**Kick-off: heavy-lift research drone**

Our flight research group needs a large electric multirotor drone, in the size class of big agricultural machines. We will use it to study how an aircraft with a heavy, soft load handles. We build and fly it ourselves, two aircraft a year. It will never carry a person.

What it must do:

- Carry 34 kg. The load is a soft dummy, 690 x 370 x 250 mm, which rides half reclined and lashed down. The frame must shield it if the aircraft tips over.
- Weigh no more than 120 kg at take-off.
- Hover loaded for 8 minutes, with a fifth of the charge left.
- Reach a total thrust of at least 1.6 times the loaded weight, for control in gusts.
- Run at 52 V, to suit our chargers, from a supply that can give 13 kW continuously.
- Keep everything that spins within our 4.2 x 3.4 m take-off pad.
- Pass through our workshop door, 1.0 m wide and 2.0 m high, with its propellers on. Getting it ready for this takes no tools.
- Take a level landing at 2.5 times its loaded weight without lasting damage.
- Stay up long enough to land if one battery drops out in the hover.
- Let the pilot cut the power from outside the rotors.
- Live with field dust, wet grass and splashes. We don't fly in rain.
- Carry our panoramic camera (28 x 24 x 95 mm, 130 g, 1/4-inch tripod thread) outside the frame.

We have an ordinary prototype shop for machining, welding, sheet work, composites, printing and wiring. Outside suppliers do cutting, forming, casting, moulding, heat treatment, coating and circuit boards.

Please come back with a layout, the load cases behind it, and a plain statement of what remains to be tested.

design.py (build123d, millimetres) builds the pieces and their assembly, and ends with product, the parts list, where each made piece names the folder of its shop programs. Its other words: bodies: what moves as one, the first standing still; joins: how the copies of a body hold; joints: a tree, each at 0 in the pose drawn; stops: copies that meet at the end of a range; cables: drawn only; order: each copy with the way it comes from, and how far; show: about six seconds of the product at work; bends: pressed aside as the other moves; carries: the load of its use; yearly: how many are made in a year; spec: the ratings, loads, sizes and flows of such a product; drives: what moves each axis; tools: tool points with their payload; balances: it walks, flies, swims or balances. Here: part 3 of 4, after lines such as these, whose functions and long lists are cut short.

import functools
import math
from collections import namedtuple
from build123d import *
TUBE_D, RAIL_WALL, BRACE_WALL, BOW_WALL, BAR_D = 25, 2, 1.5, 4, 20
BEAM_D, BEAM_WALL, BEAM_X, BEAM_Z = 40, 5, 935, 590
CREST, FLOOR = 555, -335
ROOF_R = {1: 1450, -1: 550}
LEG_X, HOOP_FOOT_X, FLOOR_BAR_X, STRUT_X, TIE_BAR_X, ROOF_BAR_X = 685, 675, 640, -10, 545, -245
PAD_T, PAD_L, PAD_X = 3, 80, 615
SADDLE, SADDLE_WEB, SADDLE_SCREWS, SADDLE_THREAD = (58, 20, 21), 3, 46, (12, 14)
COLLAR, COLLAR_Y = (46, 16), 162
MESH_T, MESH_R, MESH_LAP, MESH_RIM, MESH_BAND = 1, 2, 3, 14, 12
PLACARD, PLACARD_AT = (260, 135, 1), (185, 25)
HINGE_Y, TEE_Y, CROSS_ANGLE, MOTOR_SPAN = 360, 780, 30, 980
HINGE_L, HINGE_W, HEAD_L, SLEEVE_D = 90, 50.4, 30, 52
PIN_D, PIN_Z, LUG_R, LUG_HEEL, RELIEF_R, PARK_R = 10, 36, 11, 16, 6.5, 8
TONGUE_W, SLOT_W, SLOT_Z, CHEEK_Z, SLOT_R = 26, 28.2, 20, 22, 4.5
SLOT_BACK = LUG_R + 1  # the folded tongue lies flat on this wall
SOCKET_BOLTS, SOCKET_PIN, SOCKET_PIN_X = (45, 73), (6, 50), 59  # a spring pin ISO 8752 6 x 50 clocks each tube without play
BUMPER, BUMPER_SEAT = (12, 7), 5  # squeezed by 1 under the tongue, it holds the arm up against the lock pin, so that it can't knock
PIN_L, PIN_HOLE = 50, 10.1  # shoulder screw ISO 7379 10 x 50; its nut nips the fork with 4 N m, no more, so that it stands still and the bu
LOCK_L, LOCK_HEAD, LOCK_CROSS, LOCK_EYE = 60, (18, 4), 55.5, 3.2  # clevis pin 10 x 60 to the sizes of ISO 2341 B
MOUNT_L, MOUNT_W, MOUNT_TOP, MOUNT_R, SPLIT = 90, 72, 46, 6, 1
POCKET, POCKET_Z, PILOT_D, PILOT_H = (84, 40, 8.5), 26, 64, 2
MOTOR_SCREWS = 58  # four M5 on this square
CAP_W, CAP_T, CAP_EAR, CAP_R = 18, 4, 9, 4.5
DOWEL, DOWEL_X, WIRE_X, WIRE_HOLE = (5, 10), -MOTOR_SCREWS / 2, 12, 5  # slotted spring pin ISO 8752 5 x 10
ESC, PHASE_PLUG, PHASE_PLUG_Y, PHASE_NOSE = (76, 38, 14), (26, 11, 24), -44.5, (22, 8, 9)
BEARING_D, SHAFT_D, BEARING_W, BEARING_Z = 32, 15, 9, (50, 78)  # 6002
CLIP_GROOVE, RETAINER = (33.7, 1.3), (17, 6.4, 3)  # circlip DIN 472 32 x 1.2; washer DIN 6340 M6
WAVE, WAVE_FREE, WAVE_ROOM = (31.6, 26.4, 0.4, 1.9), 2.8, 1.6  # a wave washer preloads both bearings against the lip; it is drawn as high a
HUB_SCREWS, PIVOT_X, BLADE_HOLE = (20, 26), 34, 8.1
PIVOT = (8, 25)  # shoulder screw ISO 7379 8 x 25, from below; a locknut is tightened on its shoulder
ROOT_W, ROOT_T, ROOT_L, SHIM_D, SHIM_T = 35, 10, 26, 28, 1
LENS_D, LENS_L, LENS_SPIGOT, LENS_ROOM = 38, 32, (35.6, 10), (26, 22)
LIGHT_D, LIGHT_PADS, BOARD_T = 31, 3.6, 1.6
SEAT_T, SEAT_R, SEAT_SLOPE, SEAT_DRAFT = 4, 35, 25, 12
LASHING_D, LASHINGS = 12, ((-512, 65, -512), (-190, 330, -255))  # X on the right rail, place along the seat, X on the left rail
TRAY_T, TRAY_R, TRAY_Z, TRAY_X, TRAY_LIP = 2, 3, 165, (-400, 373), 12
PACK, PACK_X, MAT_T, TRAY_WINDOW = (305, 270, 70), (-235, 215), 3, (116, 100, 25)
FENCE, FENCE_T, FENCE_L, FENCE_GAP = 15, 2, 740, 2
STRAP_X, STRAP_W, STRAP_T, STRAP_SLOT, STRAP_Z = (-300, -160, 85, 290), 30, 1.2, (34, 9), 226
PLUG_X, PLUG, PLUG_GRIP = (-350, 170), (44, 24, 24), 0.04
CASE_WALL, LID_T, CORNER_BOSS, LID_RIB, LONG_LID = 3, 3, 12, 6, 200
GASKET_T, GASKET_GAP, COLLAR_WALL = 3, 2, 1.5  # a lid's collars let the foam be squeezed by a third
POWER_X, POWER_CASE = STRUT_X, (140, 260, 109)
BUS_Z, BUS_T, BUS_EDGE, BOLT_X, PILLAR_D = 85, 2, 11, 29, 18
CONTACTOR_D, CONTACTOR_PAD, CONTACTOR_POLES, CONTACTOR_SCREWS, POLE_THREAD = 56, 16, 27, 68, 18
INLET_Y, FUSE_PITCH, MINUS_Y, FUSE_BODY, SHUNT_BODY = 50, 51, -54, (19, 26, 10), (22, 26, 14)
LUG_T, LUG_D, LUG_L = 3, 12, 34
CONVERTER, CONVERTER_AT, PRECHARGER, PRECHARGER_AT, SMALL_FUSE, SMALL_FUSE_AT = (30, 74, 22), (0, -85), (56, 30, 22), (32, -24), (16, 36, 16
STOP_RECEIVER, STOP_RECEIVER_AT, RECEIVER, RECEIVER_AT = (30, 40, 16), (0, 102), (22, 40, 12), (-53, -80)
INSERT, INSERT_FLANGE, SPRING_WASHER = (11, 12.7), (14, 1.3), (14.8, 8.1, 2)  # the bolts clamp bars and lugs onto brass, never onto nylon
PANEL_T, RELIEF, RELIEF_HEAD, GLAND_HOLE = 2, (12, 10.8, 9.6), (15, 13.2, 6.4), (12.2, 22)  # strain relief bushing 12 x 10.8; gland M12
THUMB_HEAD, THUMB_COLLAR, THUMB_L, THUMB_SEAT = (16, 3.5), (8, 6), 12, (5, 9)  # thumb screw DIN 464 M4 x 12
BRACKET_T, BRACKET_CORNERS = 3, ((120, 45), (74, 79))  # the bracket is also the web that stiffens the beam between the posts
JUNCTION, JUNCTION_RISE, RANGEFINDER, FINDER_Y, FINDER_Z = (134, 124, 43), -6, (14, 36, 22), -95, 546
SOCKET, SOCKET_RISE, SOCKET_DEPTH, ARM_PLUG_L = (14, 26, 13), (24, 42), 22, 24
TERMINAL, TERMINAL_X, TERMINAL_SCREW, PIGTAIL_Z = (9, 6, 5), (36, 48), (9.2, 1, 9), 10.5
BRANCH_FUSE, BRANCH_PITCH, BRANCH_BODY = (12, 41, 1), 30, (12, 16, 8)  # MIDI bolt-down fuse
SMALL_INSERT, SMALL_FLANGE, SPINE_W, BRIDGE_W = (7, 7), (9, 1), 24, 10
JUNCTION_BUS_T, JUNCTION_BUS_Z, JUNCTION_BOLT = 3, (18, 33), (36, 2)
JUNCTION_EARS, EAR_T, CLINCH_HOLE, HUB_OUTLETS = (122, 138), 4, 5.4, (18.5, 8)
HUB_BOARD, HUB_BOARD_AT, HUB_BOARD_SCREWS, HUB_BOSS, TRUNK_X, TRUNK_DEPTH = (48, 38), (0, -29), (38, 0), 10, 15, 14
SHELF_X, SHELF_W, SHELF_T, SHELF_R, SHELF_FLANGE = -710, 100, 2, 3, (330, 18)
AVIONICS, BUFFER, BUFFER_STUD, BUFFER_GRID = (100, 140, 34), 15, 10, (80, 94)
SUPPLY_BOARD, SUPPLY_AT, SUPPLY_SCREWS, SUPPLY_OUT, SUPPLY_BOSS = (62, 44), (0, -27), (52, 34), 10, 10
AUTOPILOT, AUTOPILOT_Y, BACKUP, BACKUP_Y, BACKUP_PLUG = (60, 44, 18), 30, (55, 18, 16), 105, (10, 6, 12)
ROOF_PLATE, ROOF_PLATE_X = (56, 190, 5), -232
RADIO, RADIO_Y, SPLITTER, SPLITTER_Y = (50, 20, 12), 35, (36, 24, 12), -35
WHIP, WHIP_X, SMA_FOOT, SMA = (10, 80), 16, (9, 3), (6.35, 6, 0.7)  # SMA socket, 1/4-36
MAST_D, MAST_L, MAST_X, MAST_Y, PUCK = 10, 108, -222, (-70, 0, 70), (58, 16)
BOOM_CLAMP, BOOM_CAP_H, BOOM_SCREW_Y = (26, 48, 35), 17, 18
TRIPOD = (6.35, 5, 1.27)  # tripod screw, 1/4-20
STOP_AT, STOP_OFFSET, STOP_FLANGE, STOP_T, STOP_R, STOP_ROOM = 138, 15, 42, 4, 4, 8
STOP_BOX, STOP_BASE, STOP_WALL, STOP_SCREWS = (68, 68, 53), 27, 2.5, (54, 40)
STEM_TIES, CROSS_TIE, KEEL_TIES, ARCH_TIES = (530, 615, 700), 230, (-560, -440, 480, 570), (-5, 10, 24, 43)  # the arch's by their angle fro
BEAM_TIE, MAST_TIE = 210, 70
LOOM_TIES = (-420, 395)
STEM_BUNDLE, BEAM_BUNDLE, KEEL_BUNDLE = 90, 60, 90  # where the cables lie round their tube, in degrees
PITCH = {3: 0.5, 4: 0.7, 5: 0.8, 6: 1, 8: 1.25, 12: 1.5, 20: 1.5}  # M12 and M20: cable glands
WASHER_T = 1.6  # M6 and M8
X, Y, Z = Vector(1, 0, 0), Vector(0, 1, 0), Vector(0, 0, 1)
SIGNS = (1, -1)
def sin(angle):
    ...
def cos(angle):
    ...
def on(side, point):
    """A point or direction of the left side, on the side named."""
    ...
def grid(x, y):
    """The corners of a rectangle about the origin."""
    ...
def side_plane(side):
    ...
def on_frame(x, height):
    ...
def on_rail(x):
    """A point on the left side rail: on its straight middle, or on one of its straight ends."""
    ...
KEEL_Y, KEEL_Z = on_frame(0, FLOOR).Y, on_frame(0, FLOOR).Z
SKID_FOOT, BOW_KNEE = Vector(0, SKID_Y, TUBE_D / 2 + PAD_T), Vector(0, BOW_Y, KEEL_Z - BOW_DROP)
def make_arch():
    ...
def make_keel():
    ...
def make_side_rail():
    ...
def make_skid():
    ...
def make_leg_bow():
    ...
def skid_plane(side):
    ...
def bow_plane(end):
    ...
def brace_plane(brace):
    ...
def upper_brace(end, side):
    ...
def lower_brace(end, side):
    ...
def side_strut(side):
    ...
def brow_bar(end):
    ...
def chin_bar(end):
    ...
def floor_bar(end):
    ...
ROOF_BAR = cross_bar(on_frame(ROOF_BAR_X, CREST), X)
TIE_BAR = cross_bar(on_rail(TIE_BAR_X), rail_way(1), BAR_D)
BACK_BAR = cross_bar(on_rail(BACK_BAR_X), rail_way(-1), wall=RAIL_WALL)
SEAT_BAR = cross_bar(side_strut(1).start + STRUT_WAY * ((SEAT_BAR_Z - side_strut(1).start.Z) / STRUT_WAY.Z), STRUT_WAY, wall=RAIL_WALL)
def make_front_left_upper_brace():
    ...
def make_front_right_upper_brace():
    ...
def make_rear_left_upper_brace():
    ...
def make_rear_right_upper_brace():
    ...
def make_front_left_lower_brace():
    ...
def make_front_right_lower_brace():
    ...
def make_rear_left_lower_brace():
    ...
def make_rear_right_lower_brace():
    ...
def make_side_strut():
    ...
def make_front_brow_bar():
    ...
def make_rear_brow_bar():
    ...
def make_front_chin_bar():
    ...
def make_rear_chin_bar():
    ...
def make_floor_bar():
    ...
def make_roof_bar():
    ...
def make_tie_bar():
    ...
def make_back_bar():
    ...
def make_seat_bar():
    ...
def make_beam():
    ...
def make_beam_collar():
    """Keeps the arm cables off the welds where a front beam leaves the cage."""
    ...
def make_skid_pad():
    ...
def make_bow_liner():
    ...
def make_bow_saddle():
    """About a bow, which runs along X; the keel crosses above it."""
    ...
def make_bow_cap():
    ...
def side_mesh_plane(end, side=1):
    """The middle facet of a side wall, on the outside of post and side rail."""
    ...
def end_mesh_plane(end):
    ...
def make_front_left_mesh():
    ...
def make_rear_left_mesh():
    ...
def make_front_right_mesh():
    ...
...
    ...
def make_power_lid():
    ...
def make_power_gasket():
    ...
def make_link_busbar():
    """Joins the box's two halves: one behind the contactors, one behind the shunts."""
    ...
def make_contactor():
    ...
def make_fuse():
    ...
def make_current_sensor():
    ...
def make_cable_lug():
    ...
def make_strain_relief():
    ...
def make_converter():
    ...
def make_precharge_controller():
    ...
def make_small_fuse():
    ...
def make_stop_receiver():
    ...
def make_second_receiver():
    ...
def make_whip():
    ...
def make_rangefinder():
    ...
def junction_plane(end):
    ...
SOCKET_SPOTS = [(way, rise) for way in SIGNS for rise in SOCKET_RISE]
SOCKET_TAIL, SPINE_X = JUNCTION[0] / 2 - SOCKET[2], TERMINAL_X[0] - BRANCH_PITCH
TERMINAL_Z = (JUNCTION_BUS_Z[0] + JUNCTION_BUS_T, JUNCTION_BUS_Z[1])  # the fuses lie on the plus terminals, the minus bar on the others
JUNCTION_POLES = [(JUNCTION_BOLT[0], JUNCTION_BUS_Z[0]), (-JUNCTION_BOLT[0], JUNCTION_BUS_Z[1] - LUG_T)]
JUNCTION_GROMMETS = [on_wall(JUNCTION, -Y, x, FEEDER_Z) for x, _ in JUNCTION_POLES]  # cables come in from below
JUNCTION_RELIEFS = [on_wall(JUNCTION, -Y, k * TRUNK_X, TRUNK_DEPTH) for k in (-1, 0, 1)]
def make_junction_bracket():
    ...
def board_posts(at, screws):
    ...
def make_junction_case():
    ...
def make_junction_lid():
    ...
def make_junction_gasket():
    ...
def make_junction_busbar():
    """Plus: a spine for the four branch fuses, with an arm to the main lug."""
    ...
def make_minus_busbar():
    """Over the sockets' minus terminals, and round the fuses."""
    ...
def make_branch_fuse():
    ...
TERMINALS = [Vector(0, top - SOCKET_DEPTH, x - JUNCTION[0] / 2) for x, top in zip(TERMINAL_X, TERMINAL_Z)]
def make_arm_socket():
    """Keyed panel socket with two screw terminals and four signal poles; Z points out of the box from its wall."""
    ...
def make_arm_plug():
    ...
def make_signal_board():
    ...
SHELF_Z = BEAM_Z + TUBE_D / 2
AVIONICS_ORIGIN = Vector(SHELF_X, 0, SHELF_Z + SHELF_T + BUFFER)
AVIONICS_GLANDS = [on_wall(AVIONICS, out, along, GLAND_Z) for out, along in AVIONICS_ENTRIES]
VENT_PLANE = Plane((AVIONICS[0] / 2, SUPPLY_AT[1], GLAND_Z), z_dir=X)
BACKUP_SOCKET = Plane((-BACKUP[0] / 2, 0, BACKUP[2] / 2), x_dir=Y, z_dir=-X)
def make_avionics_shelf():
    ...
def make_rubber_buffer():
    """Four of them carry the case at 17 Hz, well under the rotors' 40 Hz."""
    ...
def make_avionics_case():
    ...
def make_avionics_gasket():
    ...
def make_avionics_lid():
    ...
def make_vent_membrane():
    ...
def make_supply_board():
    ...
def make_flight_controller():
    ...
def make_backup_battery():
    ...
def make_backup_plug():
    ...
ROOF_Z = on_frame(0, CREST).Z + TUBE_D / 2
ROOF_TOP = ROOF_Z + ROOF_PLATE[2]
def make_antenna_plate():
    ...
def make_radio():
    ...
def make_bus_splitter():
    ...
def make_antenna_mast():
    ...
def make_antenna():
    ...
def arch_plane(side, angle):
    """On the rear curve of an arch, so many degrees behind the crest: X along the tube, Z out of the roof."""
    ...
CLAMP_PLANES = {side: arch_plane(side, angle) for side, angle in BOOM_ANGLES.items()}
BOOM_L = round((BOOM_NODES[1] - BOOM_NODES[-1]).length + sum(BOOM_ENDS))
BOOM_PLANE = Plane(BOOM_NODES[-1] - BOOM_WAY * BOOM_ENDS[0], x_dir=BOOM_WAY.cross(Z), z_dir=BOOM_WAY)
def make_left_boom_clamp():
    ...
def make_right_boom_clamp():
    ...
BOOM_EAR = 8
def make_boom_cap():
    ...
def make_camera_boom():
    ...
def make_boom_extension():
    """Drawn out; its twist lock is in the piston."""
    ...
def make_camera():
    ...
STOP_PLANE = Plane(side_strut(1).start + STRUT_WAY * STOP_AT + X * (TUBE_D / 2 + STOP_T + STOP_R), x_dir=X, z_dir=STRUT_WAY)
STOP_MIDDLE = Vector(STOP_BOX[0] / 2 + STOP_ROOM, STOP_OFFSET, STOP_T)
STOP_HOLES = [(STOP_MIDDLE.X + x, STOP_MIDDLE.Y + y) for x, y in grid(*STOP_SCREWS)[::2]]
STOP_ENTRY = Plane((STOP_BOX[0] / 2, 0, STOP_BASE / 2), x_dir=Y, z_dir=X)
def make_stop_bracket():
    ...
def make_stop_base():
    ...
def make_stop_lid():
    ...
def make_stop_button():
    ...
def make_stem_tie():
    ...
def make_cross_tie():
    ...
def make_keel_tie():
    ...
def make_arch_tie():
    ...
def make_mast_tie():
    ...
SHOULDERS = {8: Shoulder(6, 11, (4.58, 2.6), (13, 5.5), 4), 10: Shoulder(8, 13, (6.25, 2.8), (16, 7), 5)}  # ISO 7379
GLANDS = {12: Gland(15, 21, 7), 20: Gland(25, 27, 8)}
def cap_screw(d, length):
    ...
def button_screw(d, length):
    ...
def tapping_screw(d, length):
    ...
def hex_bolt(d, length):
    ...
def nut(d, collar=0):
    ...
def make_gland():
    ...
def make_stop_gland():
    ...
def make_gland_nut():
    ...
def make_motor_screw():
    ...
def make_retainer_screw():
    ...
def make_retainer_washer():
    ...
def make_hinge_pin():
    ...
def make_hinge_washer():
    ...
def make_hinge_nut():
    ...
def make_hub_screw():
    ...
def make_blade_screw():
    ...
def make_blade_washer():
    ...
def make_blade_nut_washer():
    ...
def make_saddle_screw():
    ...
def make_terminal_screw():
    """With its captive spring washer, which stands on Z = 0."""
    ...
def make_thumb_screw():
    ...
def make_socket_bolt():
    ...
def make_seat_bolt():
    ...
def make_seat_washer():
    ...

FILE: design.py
def make_lock_nut():
    return nut(6, 1.8)


def make_small_nut():
    return nut(4, 1.8)


def make_busbar_bolt():
    return hex_bolt(8, 20)


def make_spring_washer():
    return ring(*SPRING_WASHER)


def flanged_insert(m, body, collar):
    (d, length), (flange, t) = body, collar
    return turned([(m, 0), (flange, 0), (flange, -t), (d, -t), (d, -t - length), (m, -t - length)])


def make_busbar_insert():
    return flanged_insert(8, INSERT, INSERT_FLANGE)


def make_fuse_insert():
    return flanged_insert(5, SMALL_INSERT, SMALL_FLANGE)


def make_case_screw():
    return tapping_screw(4.2, 13)


def make_lid_screw():
    return tapping_screw(2.9, 9.5)


def make_long_lid_screw():
    return tapping_screw(2.9, 13)


def make_junction_screw():
    return button_screw(4, 10)


def make_mast_screw():
    return button_screw(4, 12)


def make_station_screw():
    return button_screw(4, 14)


def make_clamp_screw():
    return cap_screw(4, 16)


def make_clamp_insert():
    return ring(5, 4, 6, -6)


def make_clinch_nut():
    return turned([(4, -0.9), (CLINCH_HOLE, -0.9), (CLINCH_HOLE, 0), (7.9, 0), (7.9, 2), (4, 2)])


def spring_pin(d, length):
    with BuildPart() as pin:
        add(turned([(d - 2, 0), (d - 0.6, 0), (d, 1), (d, length - 1), (d - 0.6, length), (d - 2, length)]))
        Box(d, 0.6, 2 * length, align=(Align.MIN, Align.CENTER, Align.CENTER), mode=Mode.SUBTRACT)
    return pin.part


def make_dowel():
    return spring_pin(*DOWEL)


def make_socket_pin():
    return spring_pin(*SOCKET_PIN)


# ---------------------------------------------------------------- Where the copies stand

def at(point, up=Z, toward=None):
    """The place of a copy whose Z is up and whose X is toward."""
    return Plane(point, x_dir=toward, z_dir=up).location


def braced(brace):
    return brace_plane(brace).location


def round_tube(side, angle):
    """A direction square to X: outboard at 0 degrees, up at 90."""
    return Vector(0, side * cos(angle), sin(angle))


def stem_tie_plane(end, side, y, angle=STEM_BUNDLE):
    return Plane((end * BEAM_X, side * y, BEAM_Z), x_dir=(-end * cos(angle), 0, sin(angle)), z_dir=Y * end)


def keel_tie_plane(x):
    return Plane(on_frame(x, FLOOR), x_dir=round_tube(1, KEEL_BUNDLE), z_dir=X)


def loom_tie_plane(x):
    return Plane(on(-1, on_frame(x, FLOOR)), x_dir=-Z, z_dir=X)


def arch_tie_plane(angle):
    """A negative angle stands for that length of arc, on the straight ahead of the crest."""
    arch = arch_plane(-1, max(angle, 0))
    return Plane(arch.origin - X * ROOF_R[-1] * math.radians(min(angle, 0)), x_dir=-arch.y_dir - arch.z_dir, z_dir=-arch.x_dir)


FLIP = Rot(180, 0, 0)
PODS = [pod_plane(k).location for k in range(len(ROTORS))]
HUBS = [rotor_place(k) for k in range(len(ROTORS))]
BLADES = [blade_place(k, turn) for k in range(len(ROTORS)) for turn in (0, 180)]
HINGES = [hinge_plane(*arm).location for arm in ARMS]
SOCKET_BOLT_SPOTS = [(end, side * (HINGE_Y + way * x)) for end, side in ARMS for way in (-1, 1) for x in SOCKET_BOLTS]
POWER = Pos(POWER_ORIGIN)
JUNCTIONS = [junction_plane(end).location for end in SIGNS]
SOCKETS = [box * at((way * JUNCTION[0] / 2, rise, SOCKET_DEPTH), X * way, Y * way) for box in JUNCTIONS for way, rise in SOCKET_SPOTS]
TAIL, SPARE = Pos(AVIONICS_ORIGIN), Pos(SHELF_X, BACKUP_Y, SHELF_Z + SHELF_T)
SADDLES = [at((end * LEG_X, side * KEEL_Y, BOW_KNEE.Z), Z, Y) for end in SIGNS for side in SIGNS]
BOLT_SEATS = [(end * BOLT_X, y, BUS_TOP + LUG_T * (y in LUG_ROWS)) for y in (*LUG_ROWS, INLET_Y) for end in SIGNS]
JUNCTION_SEATS = [box * Pos(x, JUNCTION_BOLT[1], z + JUNCTION_BUS_T + LUG_T) for box in JUNCTIONS for x, z in JUNCTION_POLES]
FUSE_TOP = TERMINAL_Z[0] + BRANCH_FUSE[2]
TERMINAL_SEATS = [(way * x, rise, z) for x, z in ((SPINE_X, FUSE_TOP), (TERMINAL_X[0], FUSE_TOP), (TERMINAL_X[1], TERMINAL_Z[1] + JUNCTION_BUS_T)) for way, rise in SOCKET_SPOTS]
STATION = STOP_PLANE.location * Pos(STOP_MIDDLE)
CLAMPS = [CLAMP_PLANES[side].location for side in SIGNS]
LOOPS = [on(side, on_rail(x)) for right, _, left in LASHINGS for side, x in ((-1, right), (1, left))]
FINDER = Vector(junction_plane(1).origin.X - RANGEFINDER[0] / 2, FINDER_Y, FINDER_Z)

if __name__ == "__main__":
    piece = functools.cache(lambda make: make())
    assembly = Compound(children=[
        *[side_plane(side).location * piece(make_keel) for side in SIGNS],  # Keel
        *[side_plane(side).location * piece(make_arch) for side in SIGNS],  # Arch
        *[at((0, 0, BEAM_Z), Z * side, X) * piece(make_side_rail) for side in SIGNS],  # Side rail
        *[braced(side_strut(side)) * piece(make_side_strut) for side in SIGNS],  # Side strut
        braced(upper_brace(1, 1)) * make_front_left_upper_brace(),  # Front left upper brace-1
        braced(upper_brace(1, -1)) * make_front_right_upper_brace(),  # Front right upper brace-1
        braced(upper_brace(-1, 1)) * make_rear_left_upper_brace(),  # Rear left upper brace-1
        braced(upper_brace(-1, -1)) * make_rear_right_upper_brace(),  # Rear right upper brace-1
        braced(lower_brace(1, 1)) * make_front_left_lower_brace(),  # Front left lower brace-1
        braced(lower_brace(1, -1)) * make_front_right_lower_brace(),  # Front right lower brace-1
        braced(lower_brace(-1, 1)) * make_rear_left_lower_brace(),  # Rear left lower brace-1
        braced(lower_brace(-1, -1)) * make_rear_right_lower_brace(),  # Rear right lower brace-1
        braced(brow_bar(1)) * make_front_brow_bar(),  # Front brow bar-1

        braced(brow_bar(-1)) * make_rear_brow_bar(),  # Rear brow bar-1
        braced(chin_bar(1)) * make_front_chin_bar(),  # Front chin bar-1
        braced(chin_bar(-1)) * make_rear_chin_bar(),  # Rear chin bar-1
        *[braced(floor_bar(end)) * piece(make_floor_bar) for end in SIGNS],  # Floor bar
        braced(ROOF_BAR) * make_roof_bar(),  # Roof bar-1
        braced(TIE_BAR) * make_tie_bar(),  # Tie bar-1
        braced(BACK_BAR) * make_back_bar(),  # Back bar-1
        braced(SEAT_BAR) * make_seat_bar(),  # Seat bar-1
        *[at((end * BEAM_X, 0, BEAM_Z), X, Y) * piece(make_beam) for end in SIGNS],  # Beam
        *[skid_plane(side).location * piece(make_skid) for side in SIGNS],  # Skid
        *[bow_plane(end).location * piece(make_leg_bow) for end in SIGNS],  # Leg bow
        *[saddle * piece(make_bow_saddle) for saddle in SADDLES],  # Bow saddle
        *[saddle * Rot(turn, 0, 0) * piece(make_bow_liner) for saddle in SADDLES for turn in (0, 180)],  # Bow liner
        *[saddle * piece(make_bow_cap) for saddle in SADDLES],  # Bow cap
        *[saddle * Pos(0, way * SADDLE_SCREWS / 2, -SPLIT - CAP_EAR) * FLIP * piece(make_saddle_screw) for saddle in SADDLES for way in SIGNS],  # Saddle screw
        *[at((BEAM_X, side * COLLAR_Y, BEAM_Z), Y * side) * piece(make_beam_collar) for side in SIGNS],  # Beam collar
        *[Pos(on(side, SKID_FOOT) + X * end * PAD_X) * piece(make_skid_pad) for side in SIGNS for end in SIGNS],  # Skid pad
        side_mesh_plane(1, 1).location * make_front_left_mesh(),  # Front left mesh-1
        side_mesh_plane(1, -1).location * make_front_right_mesh(),  # Front right mesh-1
        side_mesh_plane(-1, 1).location * make_rear_left_mesh(),  # Rear left mesh-1
        side_mesh_plane(-1, -1).location * make_rear_right_mesh(),  # Rear right mesh-1
        end_mesh_plane(1).location * make_nose_mesh(),  # Nose mesh-1
        end_mesh_plane(-1).location * make_tail_mesh(),  # Tail mesh-1
        side_mesh_plane(1, -1).location * Pos(*PLACARD_AT, -MESH_T - PLACARD[2]) * make_placard(),  # Placard-1
        Pos(0, 0, TRAY_Z) * make_battery_tray(),  # Battery tray-1
        *[at((sum(TRAY_X) / 2, side * (PACK[1] / 2 + FENCE_GAP), TRAY_FLOOR), Z, X * side) * piece(make_pack_fence) for side in SIGNS],  # Pack fence
        Pos(ROOF_PLATE_X, 0, ROOF_Z) * make_antenna_plate(),  # Antenna plate-1
        Pos(SHELF_X, 0, SHELF_Z) * make_avionics_shelf(),  # Avionics shelf-1
        *[box * Pos(0, 0, -BRACKET_T) * piece(make_junction_bracket) for box in JUNCTIONS],  # Junction bracket
        STOP_PLANE.location * make_stop_bracket(),  # Stop bracket-1

        *[hinge * Rot(0, 0, 180) * piece(make_hinge_fork) for hinge in HINGES],  # Hinge fork
        *[hinge * piece(make_hinge_tongue) for hinge in HINGES],  # Hinge tongue
        *[hinge * at((0, way * TONGUE_W / 2, PIN_Z), Y * way) * piece(make_hinge_bush) for hinge in HINGES for way in SIGNS],  # Hinge bush
        *[hinge * at((-SLOT_BACK - BUMPER_SEAT, 0, -PIN_Z), X) * piece(make_hinge_bumper) for hinge in HINGES],  # Hinge bumper
        *[pin_plane(*arm, PIN_Z, HINGE_W / 2 - PIN_L).location * piece(make_hinge_pin) for arm in ARMS],  # Hinge pin
        *[pin_plane(*arm, PIN_Z, -HINGE_W / 2).location * FLIP * piece(make_hinge_washer) for arm in ARMS],  # Hinge washer
        *[pin_plane(*arm, PIN_Z, -HINGE_W / 2 - WASHER_T).location * FLIP * piece(make_hinge_nut) for arm in ARMS],  # Hinge nut
        *[pin_plane(*arm, -PIN_Z, HINGE_W / 2).location * piece(make_lock_pin) for arm in ARMS],  # Lock pin
        *[at(pin_plane(end, side, -PIN_Z, HINGE_W / 2 - LOCK_CROSS).origin, X * end, Z) * piece(make_lock_clip) for end, side in ARMS],  # Lock clip
        *[at((end * (BEAM_X + HINGE_W / 2), y, BEAM_Z), X * end) * piece(make_socket_bolt) for end, y in SOCKET_BOLT_SPOTS],  # Socket bolt
        *[at((end * (BEAM_X - HINGE_W / 2), y, BEAM_Z), X * -end) * piece(make_lock_nut) for end, y in SOCKET_BOLT_SPOTS],  # Socket nut
        *[hinge * at((way * SOCKET_PIN_X, -SOCKET_PIN[1] / 2, 0), Y, X) * piece(make_socket_pin) for hinge in HINGES for way in (-1, 1)],  # Socket pin
        *[stem_plane(*arm).location * piece(make_stem) for arm in ARMS],  # Stem
        *[cross_plane(*arm).location * piece(make_cross_tube) for arm in ARMS],  # Cross tube
        *[stem_tie_plane(*arm, BEAM_TIE, BEAM_BUNDLE).location * piece(make_stem_tie) for arm in ARMS],  # Beam tie
        *[stem_tie_plane(*arm, y).location * piece(make_stem_tie) for arm in ARMS for y in STEM_TIES],  # Stem tie
        *[pod * at((CROSS_TIE - MOTOR_SPAN / 2, 0, 0), X, -Z) * piece(make_cross_tie) for pod in PODS],  # Cross tie

        *[pod * piece(make_motor_mount) for pod in PODS],  # Motor mount
        *[pod * Pos(way * MOTOR_SCREWS / 2, 0, 0) * piece(make_clamp_cap) for pod in PODS for way in SIGNS],  # Clamp cap
        *[pod * Pos(x, y, -SPLIT - CAP_EAR) * FLIP * piece(make_motor_screw) for pod in PODS for x, y in grid(MOTOR_SCREWS, MOTOR_SCREWS)],  # Motor screw
        *[pod * Pos(DOWEL_X, 0, POCKET_Z - DOWEL[1] - 0.3) * piece(make_dowel) for pod in PODS],  # Dowel
        *[pod * Pos(WIRE_X, 0, 0) * piece(make_wire_sleeve) for pod in PODS],  # Wire sleeve
        *[pod * piece(make_speed_controller) for pod in PODS],  # Speed controller
        *[pod * Pos(0, PHASE_PLUG_Y, POCKET_Z) * piece(make_phase_plug) for pod in PODS],  # Phase plug
        *[pod * piece(make_phase_grommet) for pod in PODS],  # Phase grommet
        *[pod * piece(make_motor_base) for pod in PODS],  # Motor base
        *[pod * piece(make_stator_core) for pod in PODS],  # Stator core
        *[pod * piece(make_stator_winding) for pod in PODS],  # Stator winding
        *[pod * Pos(0, 0, z) * piece(make_bearing_outer_ring) for pod in PODS for z in BEARING_Z],  # Bearing outer ring
        *[pod * Pos(0, 0, BEARING_Z[1] - OUTER_SPACER[2]) * piece(make_outer_spacer) for pod in PODS],  # Outer spacer
        *[pod * Pos(0, 0, GROOVE_Z) * piece(make_wave_washer) for pod in PODS],  # Wave washer
        *[pod * Pos(0, 0, GROOVE_Z) * piece(make_circlip) for pod in PODS],  # Circlip
        *[pod * at((MOUNT_L / 2, 0, 0), X) * piece(make_light_lens) for pod in PODS],  # Light lens
        *[pod * at((MOUNT_L / 2 - LENS_SPIGOT[1] + LIGHT_SEAT[1] - BOARD_T, 0, 0), X, Y) * piece(make_light_board) for pod in PODS],  # Light board
        *[hub * Pos(0, 0, z) * piece(make_bearing_inner_ring) for hub in HUBS for z in BEARING_Z],  # Bearing inner ring
        *[hub * Pos(0, 0, BEARING_Z[0] + BEARING_W) * piece(make_inner_spacer) for hub in HUBS],  # Inner spacer
        *[hub * piece(make_motor_shaft) for hub in HUBS],  # Motor shaft
        *[hub * piece(make_bell) for hub in HUBS],  # Bell
        *[hub * piece(make_magnet_ring) for hub in HUBS],  # Magnet ring
        *[hub * Pos(0, 0, BEARING_Z[0]) * piece(make_retainer_washer) for hub in HUBS],  # Retainer washer
        *[hub * Pos(0, 0, BEARING_Z[0] - RETAINER[2]) * FLIP * piece(make_retainer_screw) for hub in HUBS],  # Retainer screw
        *[hub * piece(make_blade_hub) for hub in HUBS],  # Blade hub
        *[hub * Pos(0, 0, PLATE_Z) * piece(make_hub_plate) for hub in HUBS],  # Hub plate
        *[hub * Pos(x, y, PLATE_TOP) * piece(make_hub_screw) for hub in HUBS for x, y in grid(*HUB_SCREWS)],  # Hub screw
        *[blade * Pos(0, 0, PLATE_TOP - BLADE_Z) * FLIP * piece(make_blade_screw) for blade in BLADES],  # Blade screw
        *[blade * Pos(0, 0, PLATE_TOP - BLADE_Z) * piece(make_blade_nut_washer) for blade in BLADES],  # Blade nut washer
        *[blade * Pos(0, 0, PLATE_TOP + WASHER_T - BLADE_Z) * piece(make_lock_nut) for blade in BLADES],  # Blade nut
        *[blade * Pos(0, 0, ROOT_T / 2 + SHIM_T) * piece(make_disc_spring) for blade in BLADES],  # Disc spring
        *[blade * Pos(0, 0, z) * piece(make_blade_washer) for blade in BLADES for z in (-ROOT_T / 2 - SHIM_T, ROOT_T / 2)],  # Blade washer
        *[blade * piece(make_clockwise_blade) for n, blade in enumerate(BLADES) if SPIN[n // 2] < 0],  # Clockwise blade
        *[blade * piece(make_anticlockwise_blade) for n, blade in enumerate(BLADES) if SPIN[n // 2] > 0],  # Anticlockwise blade

        *[Pos(x, 0, TRAY_FLOOR) * piece(make_battery_mat) for x in PACK_X],  # Battery mat
        Pos(PACK_X[0], 0, TRAY_FLOOR + MAT_T) * make_rear_battery_pack(),  # Rear battery pack-1
        Pos(PACK_X[1], 0, TRAY_FLOOR + MAT_T) * make_front_battery_pack(),  # Front battery pack-1
        *[at((x, PACK_POLES[0], PACK_TOP), Z, X * way) * piece(make_battery_plug) for x, way in zip(PLUG_X, SIGNS)],  # Plus plug
        *[at((x, PACK_POLES[1], PACK_TOP), Z, X * way) * piece(make_battery_plug) for x, way in zip(PLUG_X, SIGNS)],  # Minus plug
        *[Pos(x, 0, 0) * piece(make_battery_strap) for x in STRAP_X],  # Battery strap
        Pos(FINDER) * make_rangefinder(),  # Rangefinder-1

        POWER * make_power_case(),  # Power case-1
        POWER * Pos(0, 0, POWER_CASE[2] + GASKET_GAP - GASKET_T) * make_power_gasket(),  # Power gasket-1
        POWER * Pos(0, 0, POWER_CASE[2] + GASKET_GAP) * make_power_lid(),  # Power lid-1
        *[POWER * Pos(x, y, POWER_CASE[2]) * piece(make_clamp_insert) for x, y in case_screws(POWER_CASE)],  # Lid insert
        *[POWER * Pos(x, y, POWER_CASE[2] + GASKET_GAP + LID_T) * piece(make_thumb_screw) for x, y in case_screws(POWER_CASE)],  # Power lid screw
        *[POWER * Pos(x, y, -TRAY_T) * FLIP * piece(make_case_screw) for x, y in case_corners(POWER_CASE)],  # Power case screw
        *[POWER * Pos(end * BOLT_X, CONTACTOR_Y, CONTACTOR_PAD) * piece(make_contactor) for end in SIGNS],  # Contactor
        *[POWER * Pos(x, CONTACTOR_Y + y, CONTACTOR_PAD + 4) * piece(make_case_screw) for x, y in grid(2 * BOLT_X, CONTACTOR_SCREWS)],  # Contactor screw
        *[POWER * Pos(0, y, z) * piece(make_link_busbar) for y, z in ((OUTLET_Y, BUS_Z), PILLARS[1])],  # Link busbar
        *[POWER * Pos(end * BOLT_X, INLET_Y + FUSE_PITCH / 2, BUS_Z) * piece(make_fuse) for end in SIGNS],  # Fuse
        *[POWER * Pos(end * BOLT_X, MINUS_Y - FUSE_PITCH / 2, BUS_Z) * piece(make_current_sensor) for end in SIGNS],  # Current sensor
        *[POWER * Pos(end * BOLT_X, y, top) * piece(make_busbar_insert) for y, top in PILLARS for end in SIGNS],  # Power insert
        *[POWER * at((end * BOLT_X, y, BUS_TOP), Z, X * end) * piece(make_cable_lug) for y in LUG_ROWS for end in SIGNS],  # Power lug
        *[POWER * Pos(seat) * piece(make_spring_washer) for seat in BOLT_SEATS],  # Power washer
        *[POWER * Pos(seat) * Pos(0, 0, SPRING_WASHER[2]) * piece(make_busbar_bolt) for seat in BOLT_SEATS],  # Power bolt
        *[POWER * place * piece(make_grommet) for place in POWER_GROMMETS],  # Power grommet
        *[POWER * place * piece(make_gland) for place in POWER_GLANDS],  # Power gland
        *[POWER * place * Pos(0, 0, -PANEL_T) * FLIP * piece(make_gland_nut) for place in POWER_GLANDS],  # Power gland nut
        POWER * Pos(*CONVERTER_AT, CASE_WALL) * make_converter(),  # Converter-1
        *[POWER * Pos(end * PRECHARGER_AT[0], PRECHARGER_AT[1], CASE_WALL) * piece(make_precharge_controller) for end in SIGNS],  # Precharge controller
        *[POWER * Pos(end * SMALL_FUSE_AT[0], SMALL_FUSE_AT[1], CASE_WALL) * piece(make_small_fuse) for end in SIGNS],  # Small fuse
        POWER * Pos(*STOP_RECEIVER_AT, CASE_WALL + STOP_RECEIVER[2]) * FLIP * make_stop_receiver(),  # Stop receiver-1
        POWER * Pos(*RECEIVER_AT, CASE_WALL + RECEIVER[2]) * FLIP * make_second_receiver(),  # Second receiver-1
        *[POWER * Pos(spot) * FLIP * piece(make_whip) for spot in WHIP_SPOTS],  # Belly whip

        *[box * piece(make_junction_case) for box in JUNCTIONS],  # Junction case
        *[box * Pos(0, 0, JUNCTION[2] + GASKET_GAP - GASKET_T) * piece(make_junction_gasket) for box in JUNCTIONS],  # Junction gasket
        *[box * Pos(0, 0, JUNCTION[2] + GASKET_GAP) * piece(make_junction_lid) for box in JUNCTIONS],  # Junction lid
        *[box * Pos(x, y, JUNCTION[2] + GASKET_GAP + LID_T) * piece(make_long_lid_screw) for box in JUNCTIONS for x, y in case_screws(JUNCTION)],  # Junction lid screw
        *[box * Pos(x, y, -BRACKET_T) * FLIP * piece(make_clinch_nut) for box in JUNCTIONS for x, y in grid(*JUNCTION_EARS)],  # Clinch nut
        *[box * Pos(x, y, EAR_T) * piece(make_junction_screw) for box in JUNCTIONS for x, y in grid(*JUNCTION_EARS)],  # Junction case screw
        *[box * Pos(0, 0, JUNCTION_BUS_Z[0]) * piece(make_junction_busbar) for box in JUNCTIONS],  # Junction busbar
        *[box * Pos(0, 0, JUNCTION_BUS_Z[1]) * piece(make_minus_busbar) for box in JUNCTIONS],  # Minus busbar
        *[box * Pos(way * SPINE_X, rise, JUNCTION_BUS_Z[0]) * piece(make_fuse_insert) for box in JUNCTIONS for way, rise in SOCKET_SPOTS],  # Fuse insert
        *[box * at((way * (SPINE_X + BRANCH_PITCH / 2), rise, TERMINAL_Z[0]), Z, Y) * piece(make_branch_fuse) for box in JUNCTIONS for way, rise in SOCKET_SPOTS],  # Branch fuse
        *[box * Pos(seat) * piece(make_terminal_screw) for box in JUNCTIONS for seat in TERMINAL_SEATS],  # Terminal screw
        *[box * Pos(x, JUNCTION_BOLT[1], z) * piece(make_busbar_insert) for box in JUNCTIONS for x, z in JUNCTION_POLES],  # Junction insert
        *[box * at((way * JUNCTION_BOLT[0], JUNCTION_BOLT[1], z), Z * way, -Y) * piece(make_cable_lug) for box in JUNCTIONS for way, z in zip(SIGNS, TERMINAL_Z)],  # Junction lug
        *[seat * piece(make_spring_washer) for seat in JUNCTION_SEATS],  # Junction washer
        *[seat * Pos(0, 0, SPRING_WASHER[2]) * piece(make_busbar_bolt) for seat in JUNCTION_SEATS],  # Junction bolt
        *[box * place * piece(make_grommet) for box in JUNCTIONS for place in JUNCTION_GROMMETS],  # Junction grommet
        *[box * place * piece(make_strain_relief) for box in JUNCTIONS for place in JUNCTION_RELIEFS],  # Junction relief
        *[box * Pos(*HUB_BOARD_AT, HUB_BOSS) * piece(make_signal_board) for box in JUNCTIONS],  # Signal board
        *[box * Pos(x, y, HUB_BOSS + BOARD_T) * piece(make_lid_screw) for box in JUNCTIONS for x, y in board_posts(HUB_BOARD_AT, HUB_BOARD_SCREWS)],  # Signal board screw
        *[socket * piece(make_arm_socket) for socket in SOCKETS],  # Arm socket
        *[socket * Pos(0, 0, 2) * piece(make_arm_plug) for socket in SOCKETS],  # Arm plug
        *[keel_tie_plane(x).location * piece(make_keel_tie) for x in KEEL_TIES],  # Keel tie
        *[loom_tie_plane(x).location * piece(make_arch_tie) for x in LOOM_TIES],  # Loom tie
        *[arch_tie_plane(angle).location * piece(make_arch_tie) for angle in ARCH_TIES],  # Arch tie

        *[TAIL * Pos(x, y, -BUFFER) * piece(make_rubber_buffer) for x, y in grid(*BUFFER_GRID)],  # Rubber buffer
        *[TAIL * Pos(x, y, -BUFFER - SHELF_T) * FLIP * piece(make_small_nut) for x, y in grid(*BUFFER_GRID)],  # Shelf nut
        *[TAIL * Pos(x, y, CASE_WALL) * piece(make_small_nut) for x, y in grid(*BUFFER_GRID)],  # Buffer nut
        TAIL * make_avionics_case(),  # Avionics case-1
        TAIL * Pos(0, 0, AVIONICS[2]) * make_avionics_gasket(),  # Avionics gasket-1
        TAIL * Pos(0, 0, AVIONICS[2] + GASKET_GAP) * make_avionics_lid(),  # Avionics lid-1
        *[TAIL * Pos(x, y, AVIONICS[2] + GASKET_GAP + LID_T) * piece(make_long_lid_screw) for x, y in case_screws(AVIONICS)],  # Avionics lid screw
        TAIL * VENT_PLANE.location * make_vent_membrane(),  # Vent membrane-1
        *[TAIL * place * piece(make_gland) for place in AVIONICS_GLANDS],  # Gland
        *[TAIL * place * Pos(0, 0, -PANEL_T) * FLIP * piece(make_gland_nut) for place in AVIONICS_GLANDS],  # Gland nut
        TAIL * Pos(*SUPPLY_AT, SUPPLY_BOSS) * make_supply_board(),  # Supply board-1
        *[TAIL * Pos(x, y, SUPPLY_BOSS + BOARD_T) * piece(make_lid_screw) for x, y in board_posts(SUPPLY_AT, SUPPLY_SCREWS)],  # Supply board screw
        TAIL * Pos(0, AUTOPILOT_Y, CASE_WALL) * make_flight_controller(),  # Flight controller-1
        SPARE * make_backup_battery(),  # Backup battery-1
        SPARE * BACKUP_SOCKET.location * make_backup_plug(),  # Backup plug-1

        Pos(ROOF_PLATE_X, RADIO_Y, ROOF_TOP) * make_radio(),  # Radio-1
        Pos(ROOF_PLATE_X + WHIP_X, RADIO_Y, ROOF_TOP + RADIO[2] + SMA_FOOT[1]) * piece(make_whip),  # Roof whip-1
        Pos(ROOF_PLATE_X, SPLITTER_Y, ROOF_TOP) * make_bus_splitter(),  # Bus splitter-1
        *[Pos(MAST_X, y, ROOF_TOP) * piece(make_antenna_mast) for y in MAST_Y],  # Antenna mast
        *[Pos(MAST_X, y, ROOF_Z) * FLIP * piece(make_mast_screw) for y in MAST_Y],  # Mast screw
        *[Pos(MAST_X, y, ROOF_TOP + MAST_L) * piece(make_antenna) for y in MAST_Y],  # Antenna
        *[at((MAST_X, y, ROOF_TOP + MAST_TIE), Z, -X) * piece(make_mast_tie) for y in MAST_Y],  # Mast tie
        CLAMPS[0] * make_left_boom_clamp(),  # Left boom clamp-1
        CLAMPS[1] * make_right_boom_clamp(),  # Right boom clamp-1
        *[clamp * piece(make_boom_cap) for clamp in CLAMPS],  # Boom cap
        *[clamp * Pos(0, way * BOOM_SCREW_Y, SPLIT) * FLIP * piece(make_clamp_insert) for clamp in CLAMPS for way in SIGNS],  # Clamp insert
        *[clamp * Pos(0, way * BOOM_SCREW_Y, -SPLIT - BOOM_EAR) * FLIP * piece(make_clamp_screw) for clamp in CLAMPS for way in SIGNS],  # Clamp screw
        BOOM_PLANE.location * make_camera_boom(),  # Camera boom-1
        BOOM_PLANE.location * make_boom_extension(),  # Boom extension-1
        BOOM_PLANE.location * Pos(0, 0, BOOM_L) * make_camera(),  # Camera-1

        STATION * make_stop_base(),  # Stop base-1
        STATION * make_stop_lid(),  # Stop lid-1
        STATION * make_stop_button(),  # Stop button-1
        STATION * STOP_ENTRY.location * make_stop_gland(),  # Stop gland-1
        *[STOP_PLANE.location * Pos(x, y, STOP_T + STOP_WALL) * piece(make_station_screw) for x, y in STOP_HOLES],  # Station screw
        *[STOP_PLANE.location * Pos(x, y) * FLIP * piece(make_small_nut) for x, y in STOP_HOLES],  # Station nut
        SEAT_PLANE.location * make_seat(),  # Seat-1
        *[at(point + way * SEAT_T, way) * piece(make_seat_washer) for point, way in SEAT_BOLTS],  # Seat washer
        *[at(point + way * (SEAT_T + WASHER_T), way) * piece(make_seat_bolt) for point, way in SEAT_BOLTS],  # Seat bolt
        *[at(point - way * TUBE_D, -way) * piece(make_lock_nut) for point, way in SEAT_BOLTS],  # Seat nut
        SEAT_PLANE.location * make_plush_load(),  # Plush load-1
        *[at(point, on(round(point.Y / abs(point.Y)), on_rail(point.X + 1) - on_rail(point.X))) * piece(make_lashing_loop) for point in LOOPS],  # Lashing loop
    ])


# ---------------------------------------------------------------- The product

BLACK, WHITE, MESH_GREY, ANODISED, NYLON = "#1d1e21 paint", "white paint", "#3b3d3d paint", "black anodised", "#26272a plastic"
TUBE_ALLOY, SHEET_ALLOY = "aluminium 6061-T6", "aluminium 5052-H32"
ENDS, SIDES = {1: "Front", -1: "Rear"}, {1: "left", -1: "right"}
BRACES = [f"{end} {side} {level} brace" for end in ENDS.values() for side in SIDES.values() for level in ("upper", "lower")]
MESHES = [f"{end} {side} mesh" for end in ENDS.values() for side in SIDES.values()] + ["Nose mesh", "Tail mesh"]
# Each cross bar, with the tube that it meets on either side
BARS = {"Front brow bar-1": "Arch", "Rear brow bar-1": "Arch", "Roof bar-1": "Arch", "Front chin bar-1": "Keel", "Rear chin bar-1": "Keel",
        "Floor bar-1": "Keel", "Floor bar-2": "Keel", "Tie bar-1": "Side rail", "Back bar-1": "Side rail", "Seat bar-1": "Side strut"}
MOTOR = "frameless outrunner motor 9626, 100 KV, 52 V, 4.5 kW peak"
STOP_UNIT = "emergency stop box 68 x 68 x 53, 40 mm head, 2 NC, one tapped M20 entry"
BOOM_UNIT = "telescopic camera stick 14 mm, twist lock, 1/4-20 screw"

POWER_MODULES = ["Converter-1", "Precharge controller-1", "Precharge controller-2", "Small fuse-1", "Small fuse-2", "Stop receiver-1", "Second receiver-1"]
PACK_UNIT = "lithium polymer battery pack 14S 52 V 30 Ah 25C in a hard case with a handle, with protection board and thermistor, sockets at the "


def made(material, finish, *names):
    return {name: {"folder": name.lower().replace(" ", "_"), "material": material, "finish": finish} for name in names}


def standard(size, *names):
    return {name: {"bought": size} for name in names}


def unit(name, material, finish, grams, **more):
    return {"bought": name, "material": material, "finish": finish, "grams": grams, **more}


def thread(male, d, start, end, pitch=None):
    return {"male": male, "d": d, "pitch": pitch or PITCH[d], "from": list(start), "to": list(end)}


def copies(name, k=0, each=1):
    """The copies of a piece that belong to the arm, rotor or box numbered k from 0."""
    return [f"{name}-{k * each + n + 1}" for n in range(each)]


def every(name, count):
    return copies(name, 0, count)


def one(name, k=0):
    return f"{name}-{k + 1}"


def blades(k):
    return copies("Clockwise blade" if SPIN[k] < 0 else "Anticlockwise blade", k // 2, 2)


def shoulder_thread(d):
    return thread(True, SHOULDERS[d].m, (0, 0, -SHOULDERS[d].neck[1]), (0, 0, -SHOULDERS[d].thread))


def whip_thread(size, x=0):
    return [thread(True, SMA[0], (x, 0, size[2] + SMA_FOOT[1]), (x, 0, size[2] + SMA_FOOT[1] + SMA[1]), SMA[2])]


def several(entry_, *names):
    return dict.fromkeys(names, entry_)


# Screws into tapped metal without a locknut are set with medium threadlocker.
PIECES = {
    **made(TUBE_ALLOY, BLACK, "Keel", "Arch", "Side rail", "Side strut", "Beam", "Skid", "Leg bow", "Bow saddle", "Pack fence", *BRACES, *[bar[:-2] for bar in BARS]),
    **made(SHEET_ALLOY, MESH_GREY, *MESHES),
    **made(SHEET_ALLOY, BLACK, "Battery tray", "Antenna plate", "Avionics shelf", "Junction bracket", "Stop bracket"),
    **made(TUBE_ALLOY, WHITE, "Stem", "Cross tube"),
    **made(TUBE_ALLOY, ANODISED, "Hinge fork", "Hinge tongue", "Motor mount", "Clamp cap", "Motor base", "Bell", "Antenna mast", "Bow cap"),
    **made("aluminium 7075-T6", ANODISED, "Blade hub", "Hub plate"),
    **made(TUBE_ALLOY, "aluminium", "Outer spacer", "Inner spacer"),
    **made("stainless steel 303", "stainless steel", "Motor shaft"),
    **made("acrylic", "#d4f7df plastic", "Light lens"),
    **made("ABS", "white plastic", "Placard"),
    **made("ABS", "#17181a plastic", "Seat"),
    **made("foam", "black foam", "Battery mat", "Power gasket", "Junction gasket", "Avionics gasket"),
    **made("copper", "tin", "Link busbar", "Minus busbar", "Junction busbar"),
    **made("PA12", NYLON, "Power case", "Power lid", "Junction case", "Junction lid", "Avionics case", "Avionics lid"),
    **made("PA12", "#d0392f plastic", "Left boom clamp", "Right boom clamp", "Boom cap", "Beam collar"),
    **made("FR4", "green", "Light board", "Signal board", "Supply board"),
    **standard("BEARING 6002", "Bearing outer ring", "Bearing inner ring"),
    **standard("ISO4762 M5x65", "Motor screw"),
    **standard("ISO4762 M5x20", "Saddle screw"),
    **standard("ISO4762 M4x40", "Hub screw"),
    **standard("ISO4762 M6x60", "Socket bolt"),
    **standard("ISO4762 M4x16", "Clamp screw"),
    **standard("ISO7380 M6x12", "Retainer screw"),
    **standard("ISO7380 M6x40", "Seat bolt"),
    **standard("ISO7380 M4x10", "Junction case screw"),
    **standard("ISO7380 M4x12", "Mast screw"),
    **standard("ISO7380 M4x14", "Station screw"),
    **standard("CLINCH M4", "Clinch nut"),
    **standard("ISO4017 M8x20", "Power bolt", "Junction bolt"),
    **standard("ISO10511 M4", "Shelf nut", "Buffer nut", "Station nut"),
    **standard("ISO7040 M6", "Socket nut", "Seat nut", "Blade nut"),
    **standard("ISO7040 M8", "Hinge nut"),
    **standard("ISO7089 M8", "Hinge washer"),
    **standard("ISO7089 M6", "Blade nut washer"),
    **standard("INSERT M4x6", "Clamp insert", "Lid insert"),
    **standard("TAPPING 4.2x13", "Power case screw", "Contactor screw"),
    **standard("TAPPING 2.9x9.5", "Signal board screw", "Supply board screw"),
    **standard("TAPPING 2.9x13", "Junction lid screw", "Avionics lid screw"),
    "Stator core": unit(MOTOR, "electrical steel", "#5d6660 paint", 480),
    "Stator winding": unit(MOTOR, "copper", "copper", 250),
    "Magnet ring": unit(MOTOR, "steel with neodymium magnets", "black paint", 305),
    "Speed controller": unit("brushless speed controller 14S 120 A, potted with its cable, isolated PWM and CAN, with motor socket and 5 V light output", "epoxy", "#30343a plastic", 105),
    "Phase plug": unit("keyed cable plug 100 A, 3 poles, latching", "PA6", "black plastic", 12),
    "Phase grommet": unit("slit rubber grommet for three 5.5 mm leads, 3 mm panel", "rubber EPDM", "black rubber", 1.5),
    "Clockwise blade": unit("folding propeller blade 36 x 19, clockwise, with root bush", "carbon fibre", WHITE, 130),
    "Anticlockwise blade": unit("folding propeller blade 36 x 19, anticlockwise, with root bush", "carbon fibre", WHITE, 130),
    "Blade washer": unit("thrust washer of a folding propeller, 8.4 x 28 x 1", "steel with PTFE lining", "tin-plated steel", 4),
    "Disc spring": unit("disc spring DIN 2093 B, 16 x 8.2 x 0.6, 410 N", "spring steel", "blackened steel", 0.7, flexible=True),
    "Wave washer": unit(f"wave spring washer for a 32 mm bearing bore, 31.6 x 26.4 x 0.4, {WAVE_FREE} free, 50 N at {WAVE[3]}", "spring steel", "blackened steel", 0.74, flexible=True),
    "Blade screw": unit("shoulder screw 8 x 25, M6, ISO 7379, 12.9", "alloy steel 12.9", "blackened steel", 17, threads=[shoulder_thread(PIVOT[0])]),
    "Hinge pin": unit("shoulder screw 10 x 50, M8, ISO 7379, 12.9", "alloy steel 12.9", "blackened steel", 45.1, threads=[shoulder_thread(PIN_D)]),
    "Retainer washer": unit("thick washer DIN 6340 M6, 6.4 x 17 x 3", "tempered steel", "zinc steel", 4.6),
    "Seat washer": unit("large or penny washer ISO7093 M6, 18 x 1.6, zinc steel", "mild steel", "zinc steel", 2.79),
    "Circlip": unit("bore circlip DIN 472 32 x 1.2, groove 33.7 x 1.3", "spring steel", "blackened steel", 2.2, flexible=True),
    "Dowel": unit("slotted spring pin ISO 8752 5 x 10, heavy duty, 17.54 kN", "spring steel", "blackened steel", 0.9),
    "Socket pin": unit("slotted spring pin ISO 8752 6 x 50, heavy duty, 26.04 kN", "spring steel", "blackened steel", 7),
    "Hinge bumper": unit("urethane bumper 12 x 7, 90 Shore A", "rubber", "black rubber", 1),
    "Bow liner": unit("rubber clamp liner, half shell for 25 mm tube, 20 x 2", "rubber EPDM", "black rubber", 2),
    "Hinge bush": unit("flanged composite bush 10 x 12 x 9, flange 18", "steel with PTFE lining", "tin-plated steel", 3.39),
    "Lock pin": unit("clevis pin 10 x 60 with an eye and a wire lanyard, 3.2 mm cross hole, zinc-plated", "free-cutting steel", "zinc steel", 48),
    "Lock clip": unit("R-clip 2 mm, for 8 to 10 mm pin, DIN11024, stainless A2", "spring steel", "stainless steel", 2.39, flexible=True),
    "Skid pad": unit("rubber skid shoe for 25 mm tube, 80 long", "rubber EPDM", "black rubber", 13),
    **several(unit("cable tie 4.8 x 250, nylon, 220 N", "PA6", "white plastic", 1.3, flexible=True), "Stem tie", "Cross tie"),
    **several(unit("cable tie 4.8 x 200, nylon, 220 N", "PA6", "white plastic", 1, flexible=True), "Keel tie", "Arch tie", "Loom tie"),
    "Beam tie": unit("cable tie 4.8 x 250, black nylon, 220 N", "PA6", "black plastic", 1.3, flexible=True),
    "Mast tie": unit("cable tie 4.8 x 120, black nylon, 220 N", "PA6", "black plastic", 0.5, flexible=True),
    "Rear battery pack": unit(PACK_UNIT + "end", "ABS", "#141416 plastic", 11000),
    "Front battery pack": unit(PACK_UNIT + "middle", "ABS", "#141416 plastic", 11000),
    "Plus plug": unit("keyed battery plug 350 A, right angle, latching, plus", "PA6", "#f2541b plastic", 45),
    "Minus plug": unit("keyed battery plug 350 A, right angle, latching, minus", "PA6", "black plastic", 45),
    "Battery strap": unit("webbing strap 30 x 1000 with cam buckle", "fabric", "#f4713c fabric", 75),
    "Lashing loop": unit("webbing loop of a 12 mm lashing cord", "fabric", "#d9412e fabric", 25),
    "Rangefinder": unit("laser rangefinder module 40 m, 12 V 0.6 W, CAN, sealed", "PC", "black plastic", 12),
    "Contactor": unit("sealed DC contactor 500 A, 36-72 V coil 2 W, terminals tapped M8", "PBT-GF30", "#d9d6cc plastic", 430,
                      threads=[thread(False, 8, (0, way * CONTACTOR_POLES / 2, CONTACTOR_H), (0, way * CONTACTOR_POLES / 2, CONTACTOR_H - POLE_THREAD)) for way in SIGNS]),
    "Fuse": unit("bolt-down fuse 300 A 70 V, M8", "copper", "#3c6fb4 plastic", 14),
    "Branch fuse": unit("bolt-down fuse 100 A 70 V, M5", "copper", "#3c6fb4 plastic", 4),
    "Small fuse": unit("fuse 5 A 80 V in its sealed holder", "PA6", "black plastic", 12),
    "Current sensor": unit("bolt-down shunt 400 A with CAN current and charge counter, 12 V, potted", "copper", "black plastic", 36),
    "Converter": unit("DC converter 36-75 V with two diode inputs, 2 x 12 V 2 A each short-circuit proof, potted, with passive CAN hub and voltage monitor", "aluminium", "aluminium", 110),
    "Precharge controller": unit("precharge controller 60 V, 6.8 ohm, with latching coil driver, voltage match, time-out and stop inputs, potted", "aluminium", "gold anodised", 70),
    "Stop receiver": unit("remote start and stop receiver 900 MHz, two channels, link report by CAN, 12-72 V, sealed, SMA", "ABS", "yellow plastic", 25, threads=whip_thread(STOP_RECEIVER)),
    "Second receiver": unit("control receiver 900 MHz, 12 V 0.5 W, CAN, sealed, SMA", "ABS", "black plastic", 14, threads=whip_thread(RECEIVER)),
    **several(unit("whip antenna 10 x 80, 900 MHz and 2.4 GHz, SMA", "TPE", "black plastic", 7, threads=[thread(False, SMA[0], (0, 0, 0), (0, 0, SMA[1] + 1), SMA[2])]), "Belly whip", "Roof whip"),
    "Power lid screw": unit("knurled thumb screw M4 x 12, with collar, head 16 x 9.5, DIN 464", "stainless steel", "stainless steel", 9, threads=[thread(True, 4, (0, 0, 0), (0, 0, -THUMB_L))]),
    "Terminal screw": unit("cap screw M5 x 10 with a captive spring washer", "zinc steel", "zinc steel", 3.6, threads=[thread(True, 5, (0, 0, 0), (0, 0, -TERMINAL_SCREW[2]))]),
    "Fuse insert": unit("flanged heat-set insert M5, 7 x 7, knurled", "brass", "brass", 1.5, threads=[thread(False, 5, (0, 0, 0), (0, 0, -SMALL_INSERT[1] - SMALL_FLANGE[1]))]),
    **several(unit("tubular cable lug 35 mm2, M8", "copper", "tin", 14), "Power lug", "Junction lug"),
    **several(unit("flanged heat-set insert M8, 11 x 12.7, knurled", "brass", "brass", 6, threads=[thread(False, 8, (0, 0, 0), (0, 0, -INSERT[1] - INSERT_FLANGE[1]))]),
              "Power insert", "Junction insert"),
    **several(unit("spring lock washer M8, DIN 127 B, 8.1 x 14.8 x 2", "zinc steel", "zinc steel", 1.64), "Power washer", "Junction washer"),
    **several(unit("slit slide-in grommet for a 12 mm cable, 22 mm slot, 3 mm wall", "rubber EPDM", "black rubber", 3), "Power grommet", "Junction grommet"),
    "Junction relief": unit("strain relief bushing, hole 12 x 10.8, round cord 6", "PA6", "black plastic", 1.56),
    **several(unit("nylon gland M12 x 1.5 for 3.5 to 7 mm cable, IP68, without locknut", "PA6", "black plastic", 3.9, threads=[thread(True, 12, (0, 0, 0), (0, 0, -GLANDS[12].thread))]),
              "Gland", "Power gland"),
    **several(unit("gland locknut M12 x 1.5, nylon", "PA6", "black plastic", 1, threads=[thread(False, 12, (0, 0, 0), (0, 0, 5))]), "Gland nut", "Power gland nut"),
    "Stop gland": unit("nylon gland M20 x 1.5 with a reducing seal for 5 to 9 mm cable, IP68", "PA6", "black plastic", 13, threads=[thread(True, 20, (0, 0, 0), (0, 0, -GLANDS[20].thread))]),
    "Vent membrane": unit("self-adhesive vent patch 12 mm, microporous on polyester, IP67", "PET", "white plastic", 0.05),
    "Wire sleeve": unit("rubber cable bush 5 x 3.5 x 9", "rubber EPDM", "black rubber", 0.1),
    "Camera boom": unit(BOOM_UNIT, "aluminium", ANODISED, 40),
    "Boom extension": unit(BOOM_UNIT, "aluminium", ANODISED, 25, threads=[thread(True, TRIPOD[0], (0, 0, BOOM_L), (0, 0, BOOM_L + TRIPOD[1]), TRIPOD[2])]),
    "Arm socket": unit("keyed panel socket 100 A, sealed, 2 power poles with M5 terminals and 4 signal poles on a lead", "PA6", "yellow plastic", 22,
                       threads=[thread(False, 5, spot, spot - Y * TERMINAL[1]) for spot in TERMINALS]),
    "Arm plug": unit("keyed cable plug 100 A, sealed, latching, 2 power and 4 signal poles", "PA6", "#c8322b plastic", 15),
    "Rubber buffer": unit("waisted silicone gel mount 15 x 15 M4, 0.9 N/mm, two studs 10 mm", "silicone", "#6f9fd0 rubber", 6,
                          threads=[thread(True, 4, (0, 0, 0), (0, 0, -BUFFER_STUD)), thread(True, 4, (0, 0, BUFFER), (0, 0, BUFFER + BUFFER_STUD))]),
    "Flight controller": unit("flight controller with three inertial units and barometer, 5 V 3 W, 8 PWM outputs, CAN", "aluminium", "#e2762a paint", 75),
    "Radio": unit("control and telemetry radio 2.4 GHz, 5 V 1.5 W, CAN, sealed, SMA", "ABS", "black plastic", 15, threads=whip_thread(RADIO, WHIP_X)),
    "Bus splitter": unit("CAN splitter, five ports, potted", "epoxy", "black plastic", 14),
    "Backup battery": unit("lithium polymer battery 2S 7.4 V 500 mAh in a hard case, with protection board and thermistor", "ABS", "#141416 plastic", 32),
    "Backup plug": unit("keyed cable plug 15 A, 2 poles", "PA6", "yellow plastic", 1),
    "Antenna": unit("satellite receiver and compass puck, 5 V 0.3 W, CAN", "ASA", "white plastic", 42, threads=[thread(True, 4, (0, 0, 0), (0, 0, -8))]),
    "Camera": unit("360 degree stick camera with its own battery, 1/4-20 socket", "PC", "#2a2c30 plastic", 130,
                   threads=[thread(False, TRIPOD[0], (0, 0, 0), (0, 0, TRIPOD[1] + 1), TRIPOD[2])]),
    "Stop base": unit(STOP_UNIT, "ABS", "#3a3c42 plastic", 71, threads=[thread(False, 20, STOP_ENTRY.origin, STOP_ENTRY.origin - X * GLANDS[20].thread)]),
    "Stop lid": unit(STOP_UNIT, "ABS", "#3a3c42 plastic", 54),
    "Stop button": unit(STOP_UNIT, "PA6", "#f0561e plastic", 14),
    "Plush load": unit("plush toy, the trial load", "foam", "#4ccb3f fabric", 900, prop=True),
}

CLIP_OFF, LOCK_OFF = 28, LOCK_L + 5  # how far a hand draws them
BODIES, JOINTS, STOPS, DRIVES, JOINS = {"frame": ["Keel-1"]}, [], [], [], []

# The cage is TIG-welded; the mesh is stitch-welded to it. Cage and landing gear are welded with 4043 rod, and each is aged to T6 after welding
for n, side in enumerate(SIGNS):
    keel, arch, rail, strut = (one(name, n) for name in ("Keel", "Arch", "Side rail", "Side strut"))
    seams = [(strut, keel), (strut, rail), *[(one("Bow saddle", n + 2 * m), keel) for m in range(2)], ("Battery tray-1", keel), (one("Pack fence", n), "Battery tray-1"), ("Avionics shelf-1", rail),
             *[(bar, one(host, n)) for bar, host in BARS.items()]]
    for m, (end, cap) in enumerate(zip(SIGNS, ("Nose mesh-1", "Tail mesh-1"))):
        upper, lower, mesh = (f"{ENDS[end]} {SIDES[side]} {what}-1" for what in ("upper brace", "lower brace", "mesh"))
        seams += [(upper, arch), (upper, rail), (lower, keel), (lower, rail), (cap, arch), (cap, keel), (mesh, upper)]
        seams += [(a, b) for a in (one("Beam", m), mesh) for b in (arch, keel, rail)]
    JOINS += [[a, b, "weld"] for a, b in seams] + [[pad, one("Skid", n), "glue"] for pad in copies("Skid pad", n, 2)]
    JOINS += [[one("Junction bracket", n), one("Beam", n), "weld"], [one("Beam collar", n), "Beam-1", "glue"]]
    JOINS += [[one("Skid", n), bow, "weld"] for bow in every("Leg bow", 2)] + [[liner, one("Leg bow", n), "glue"] for liner in copies("Bow liner", n, 4)]
JOINS += [[one("Bow cap", n), copies("Bow liner", n, 2)[0], "clamp"] for n in range(len(SADDLES))]
JOINS += [["Antenna plate-1", "Roof bar-1", "weld"], ["Stop bracket-1", "Side strut-1", "weld"], ["Placard-1", "Front right mesh-1", "glue"]]
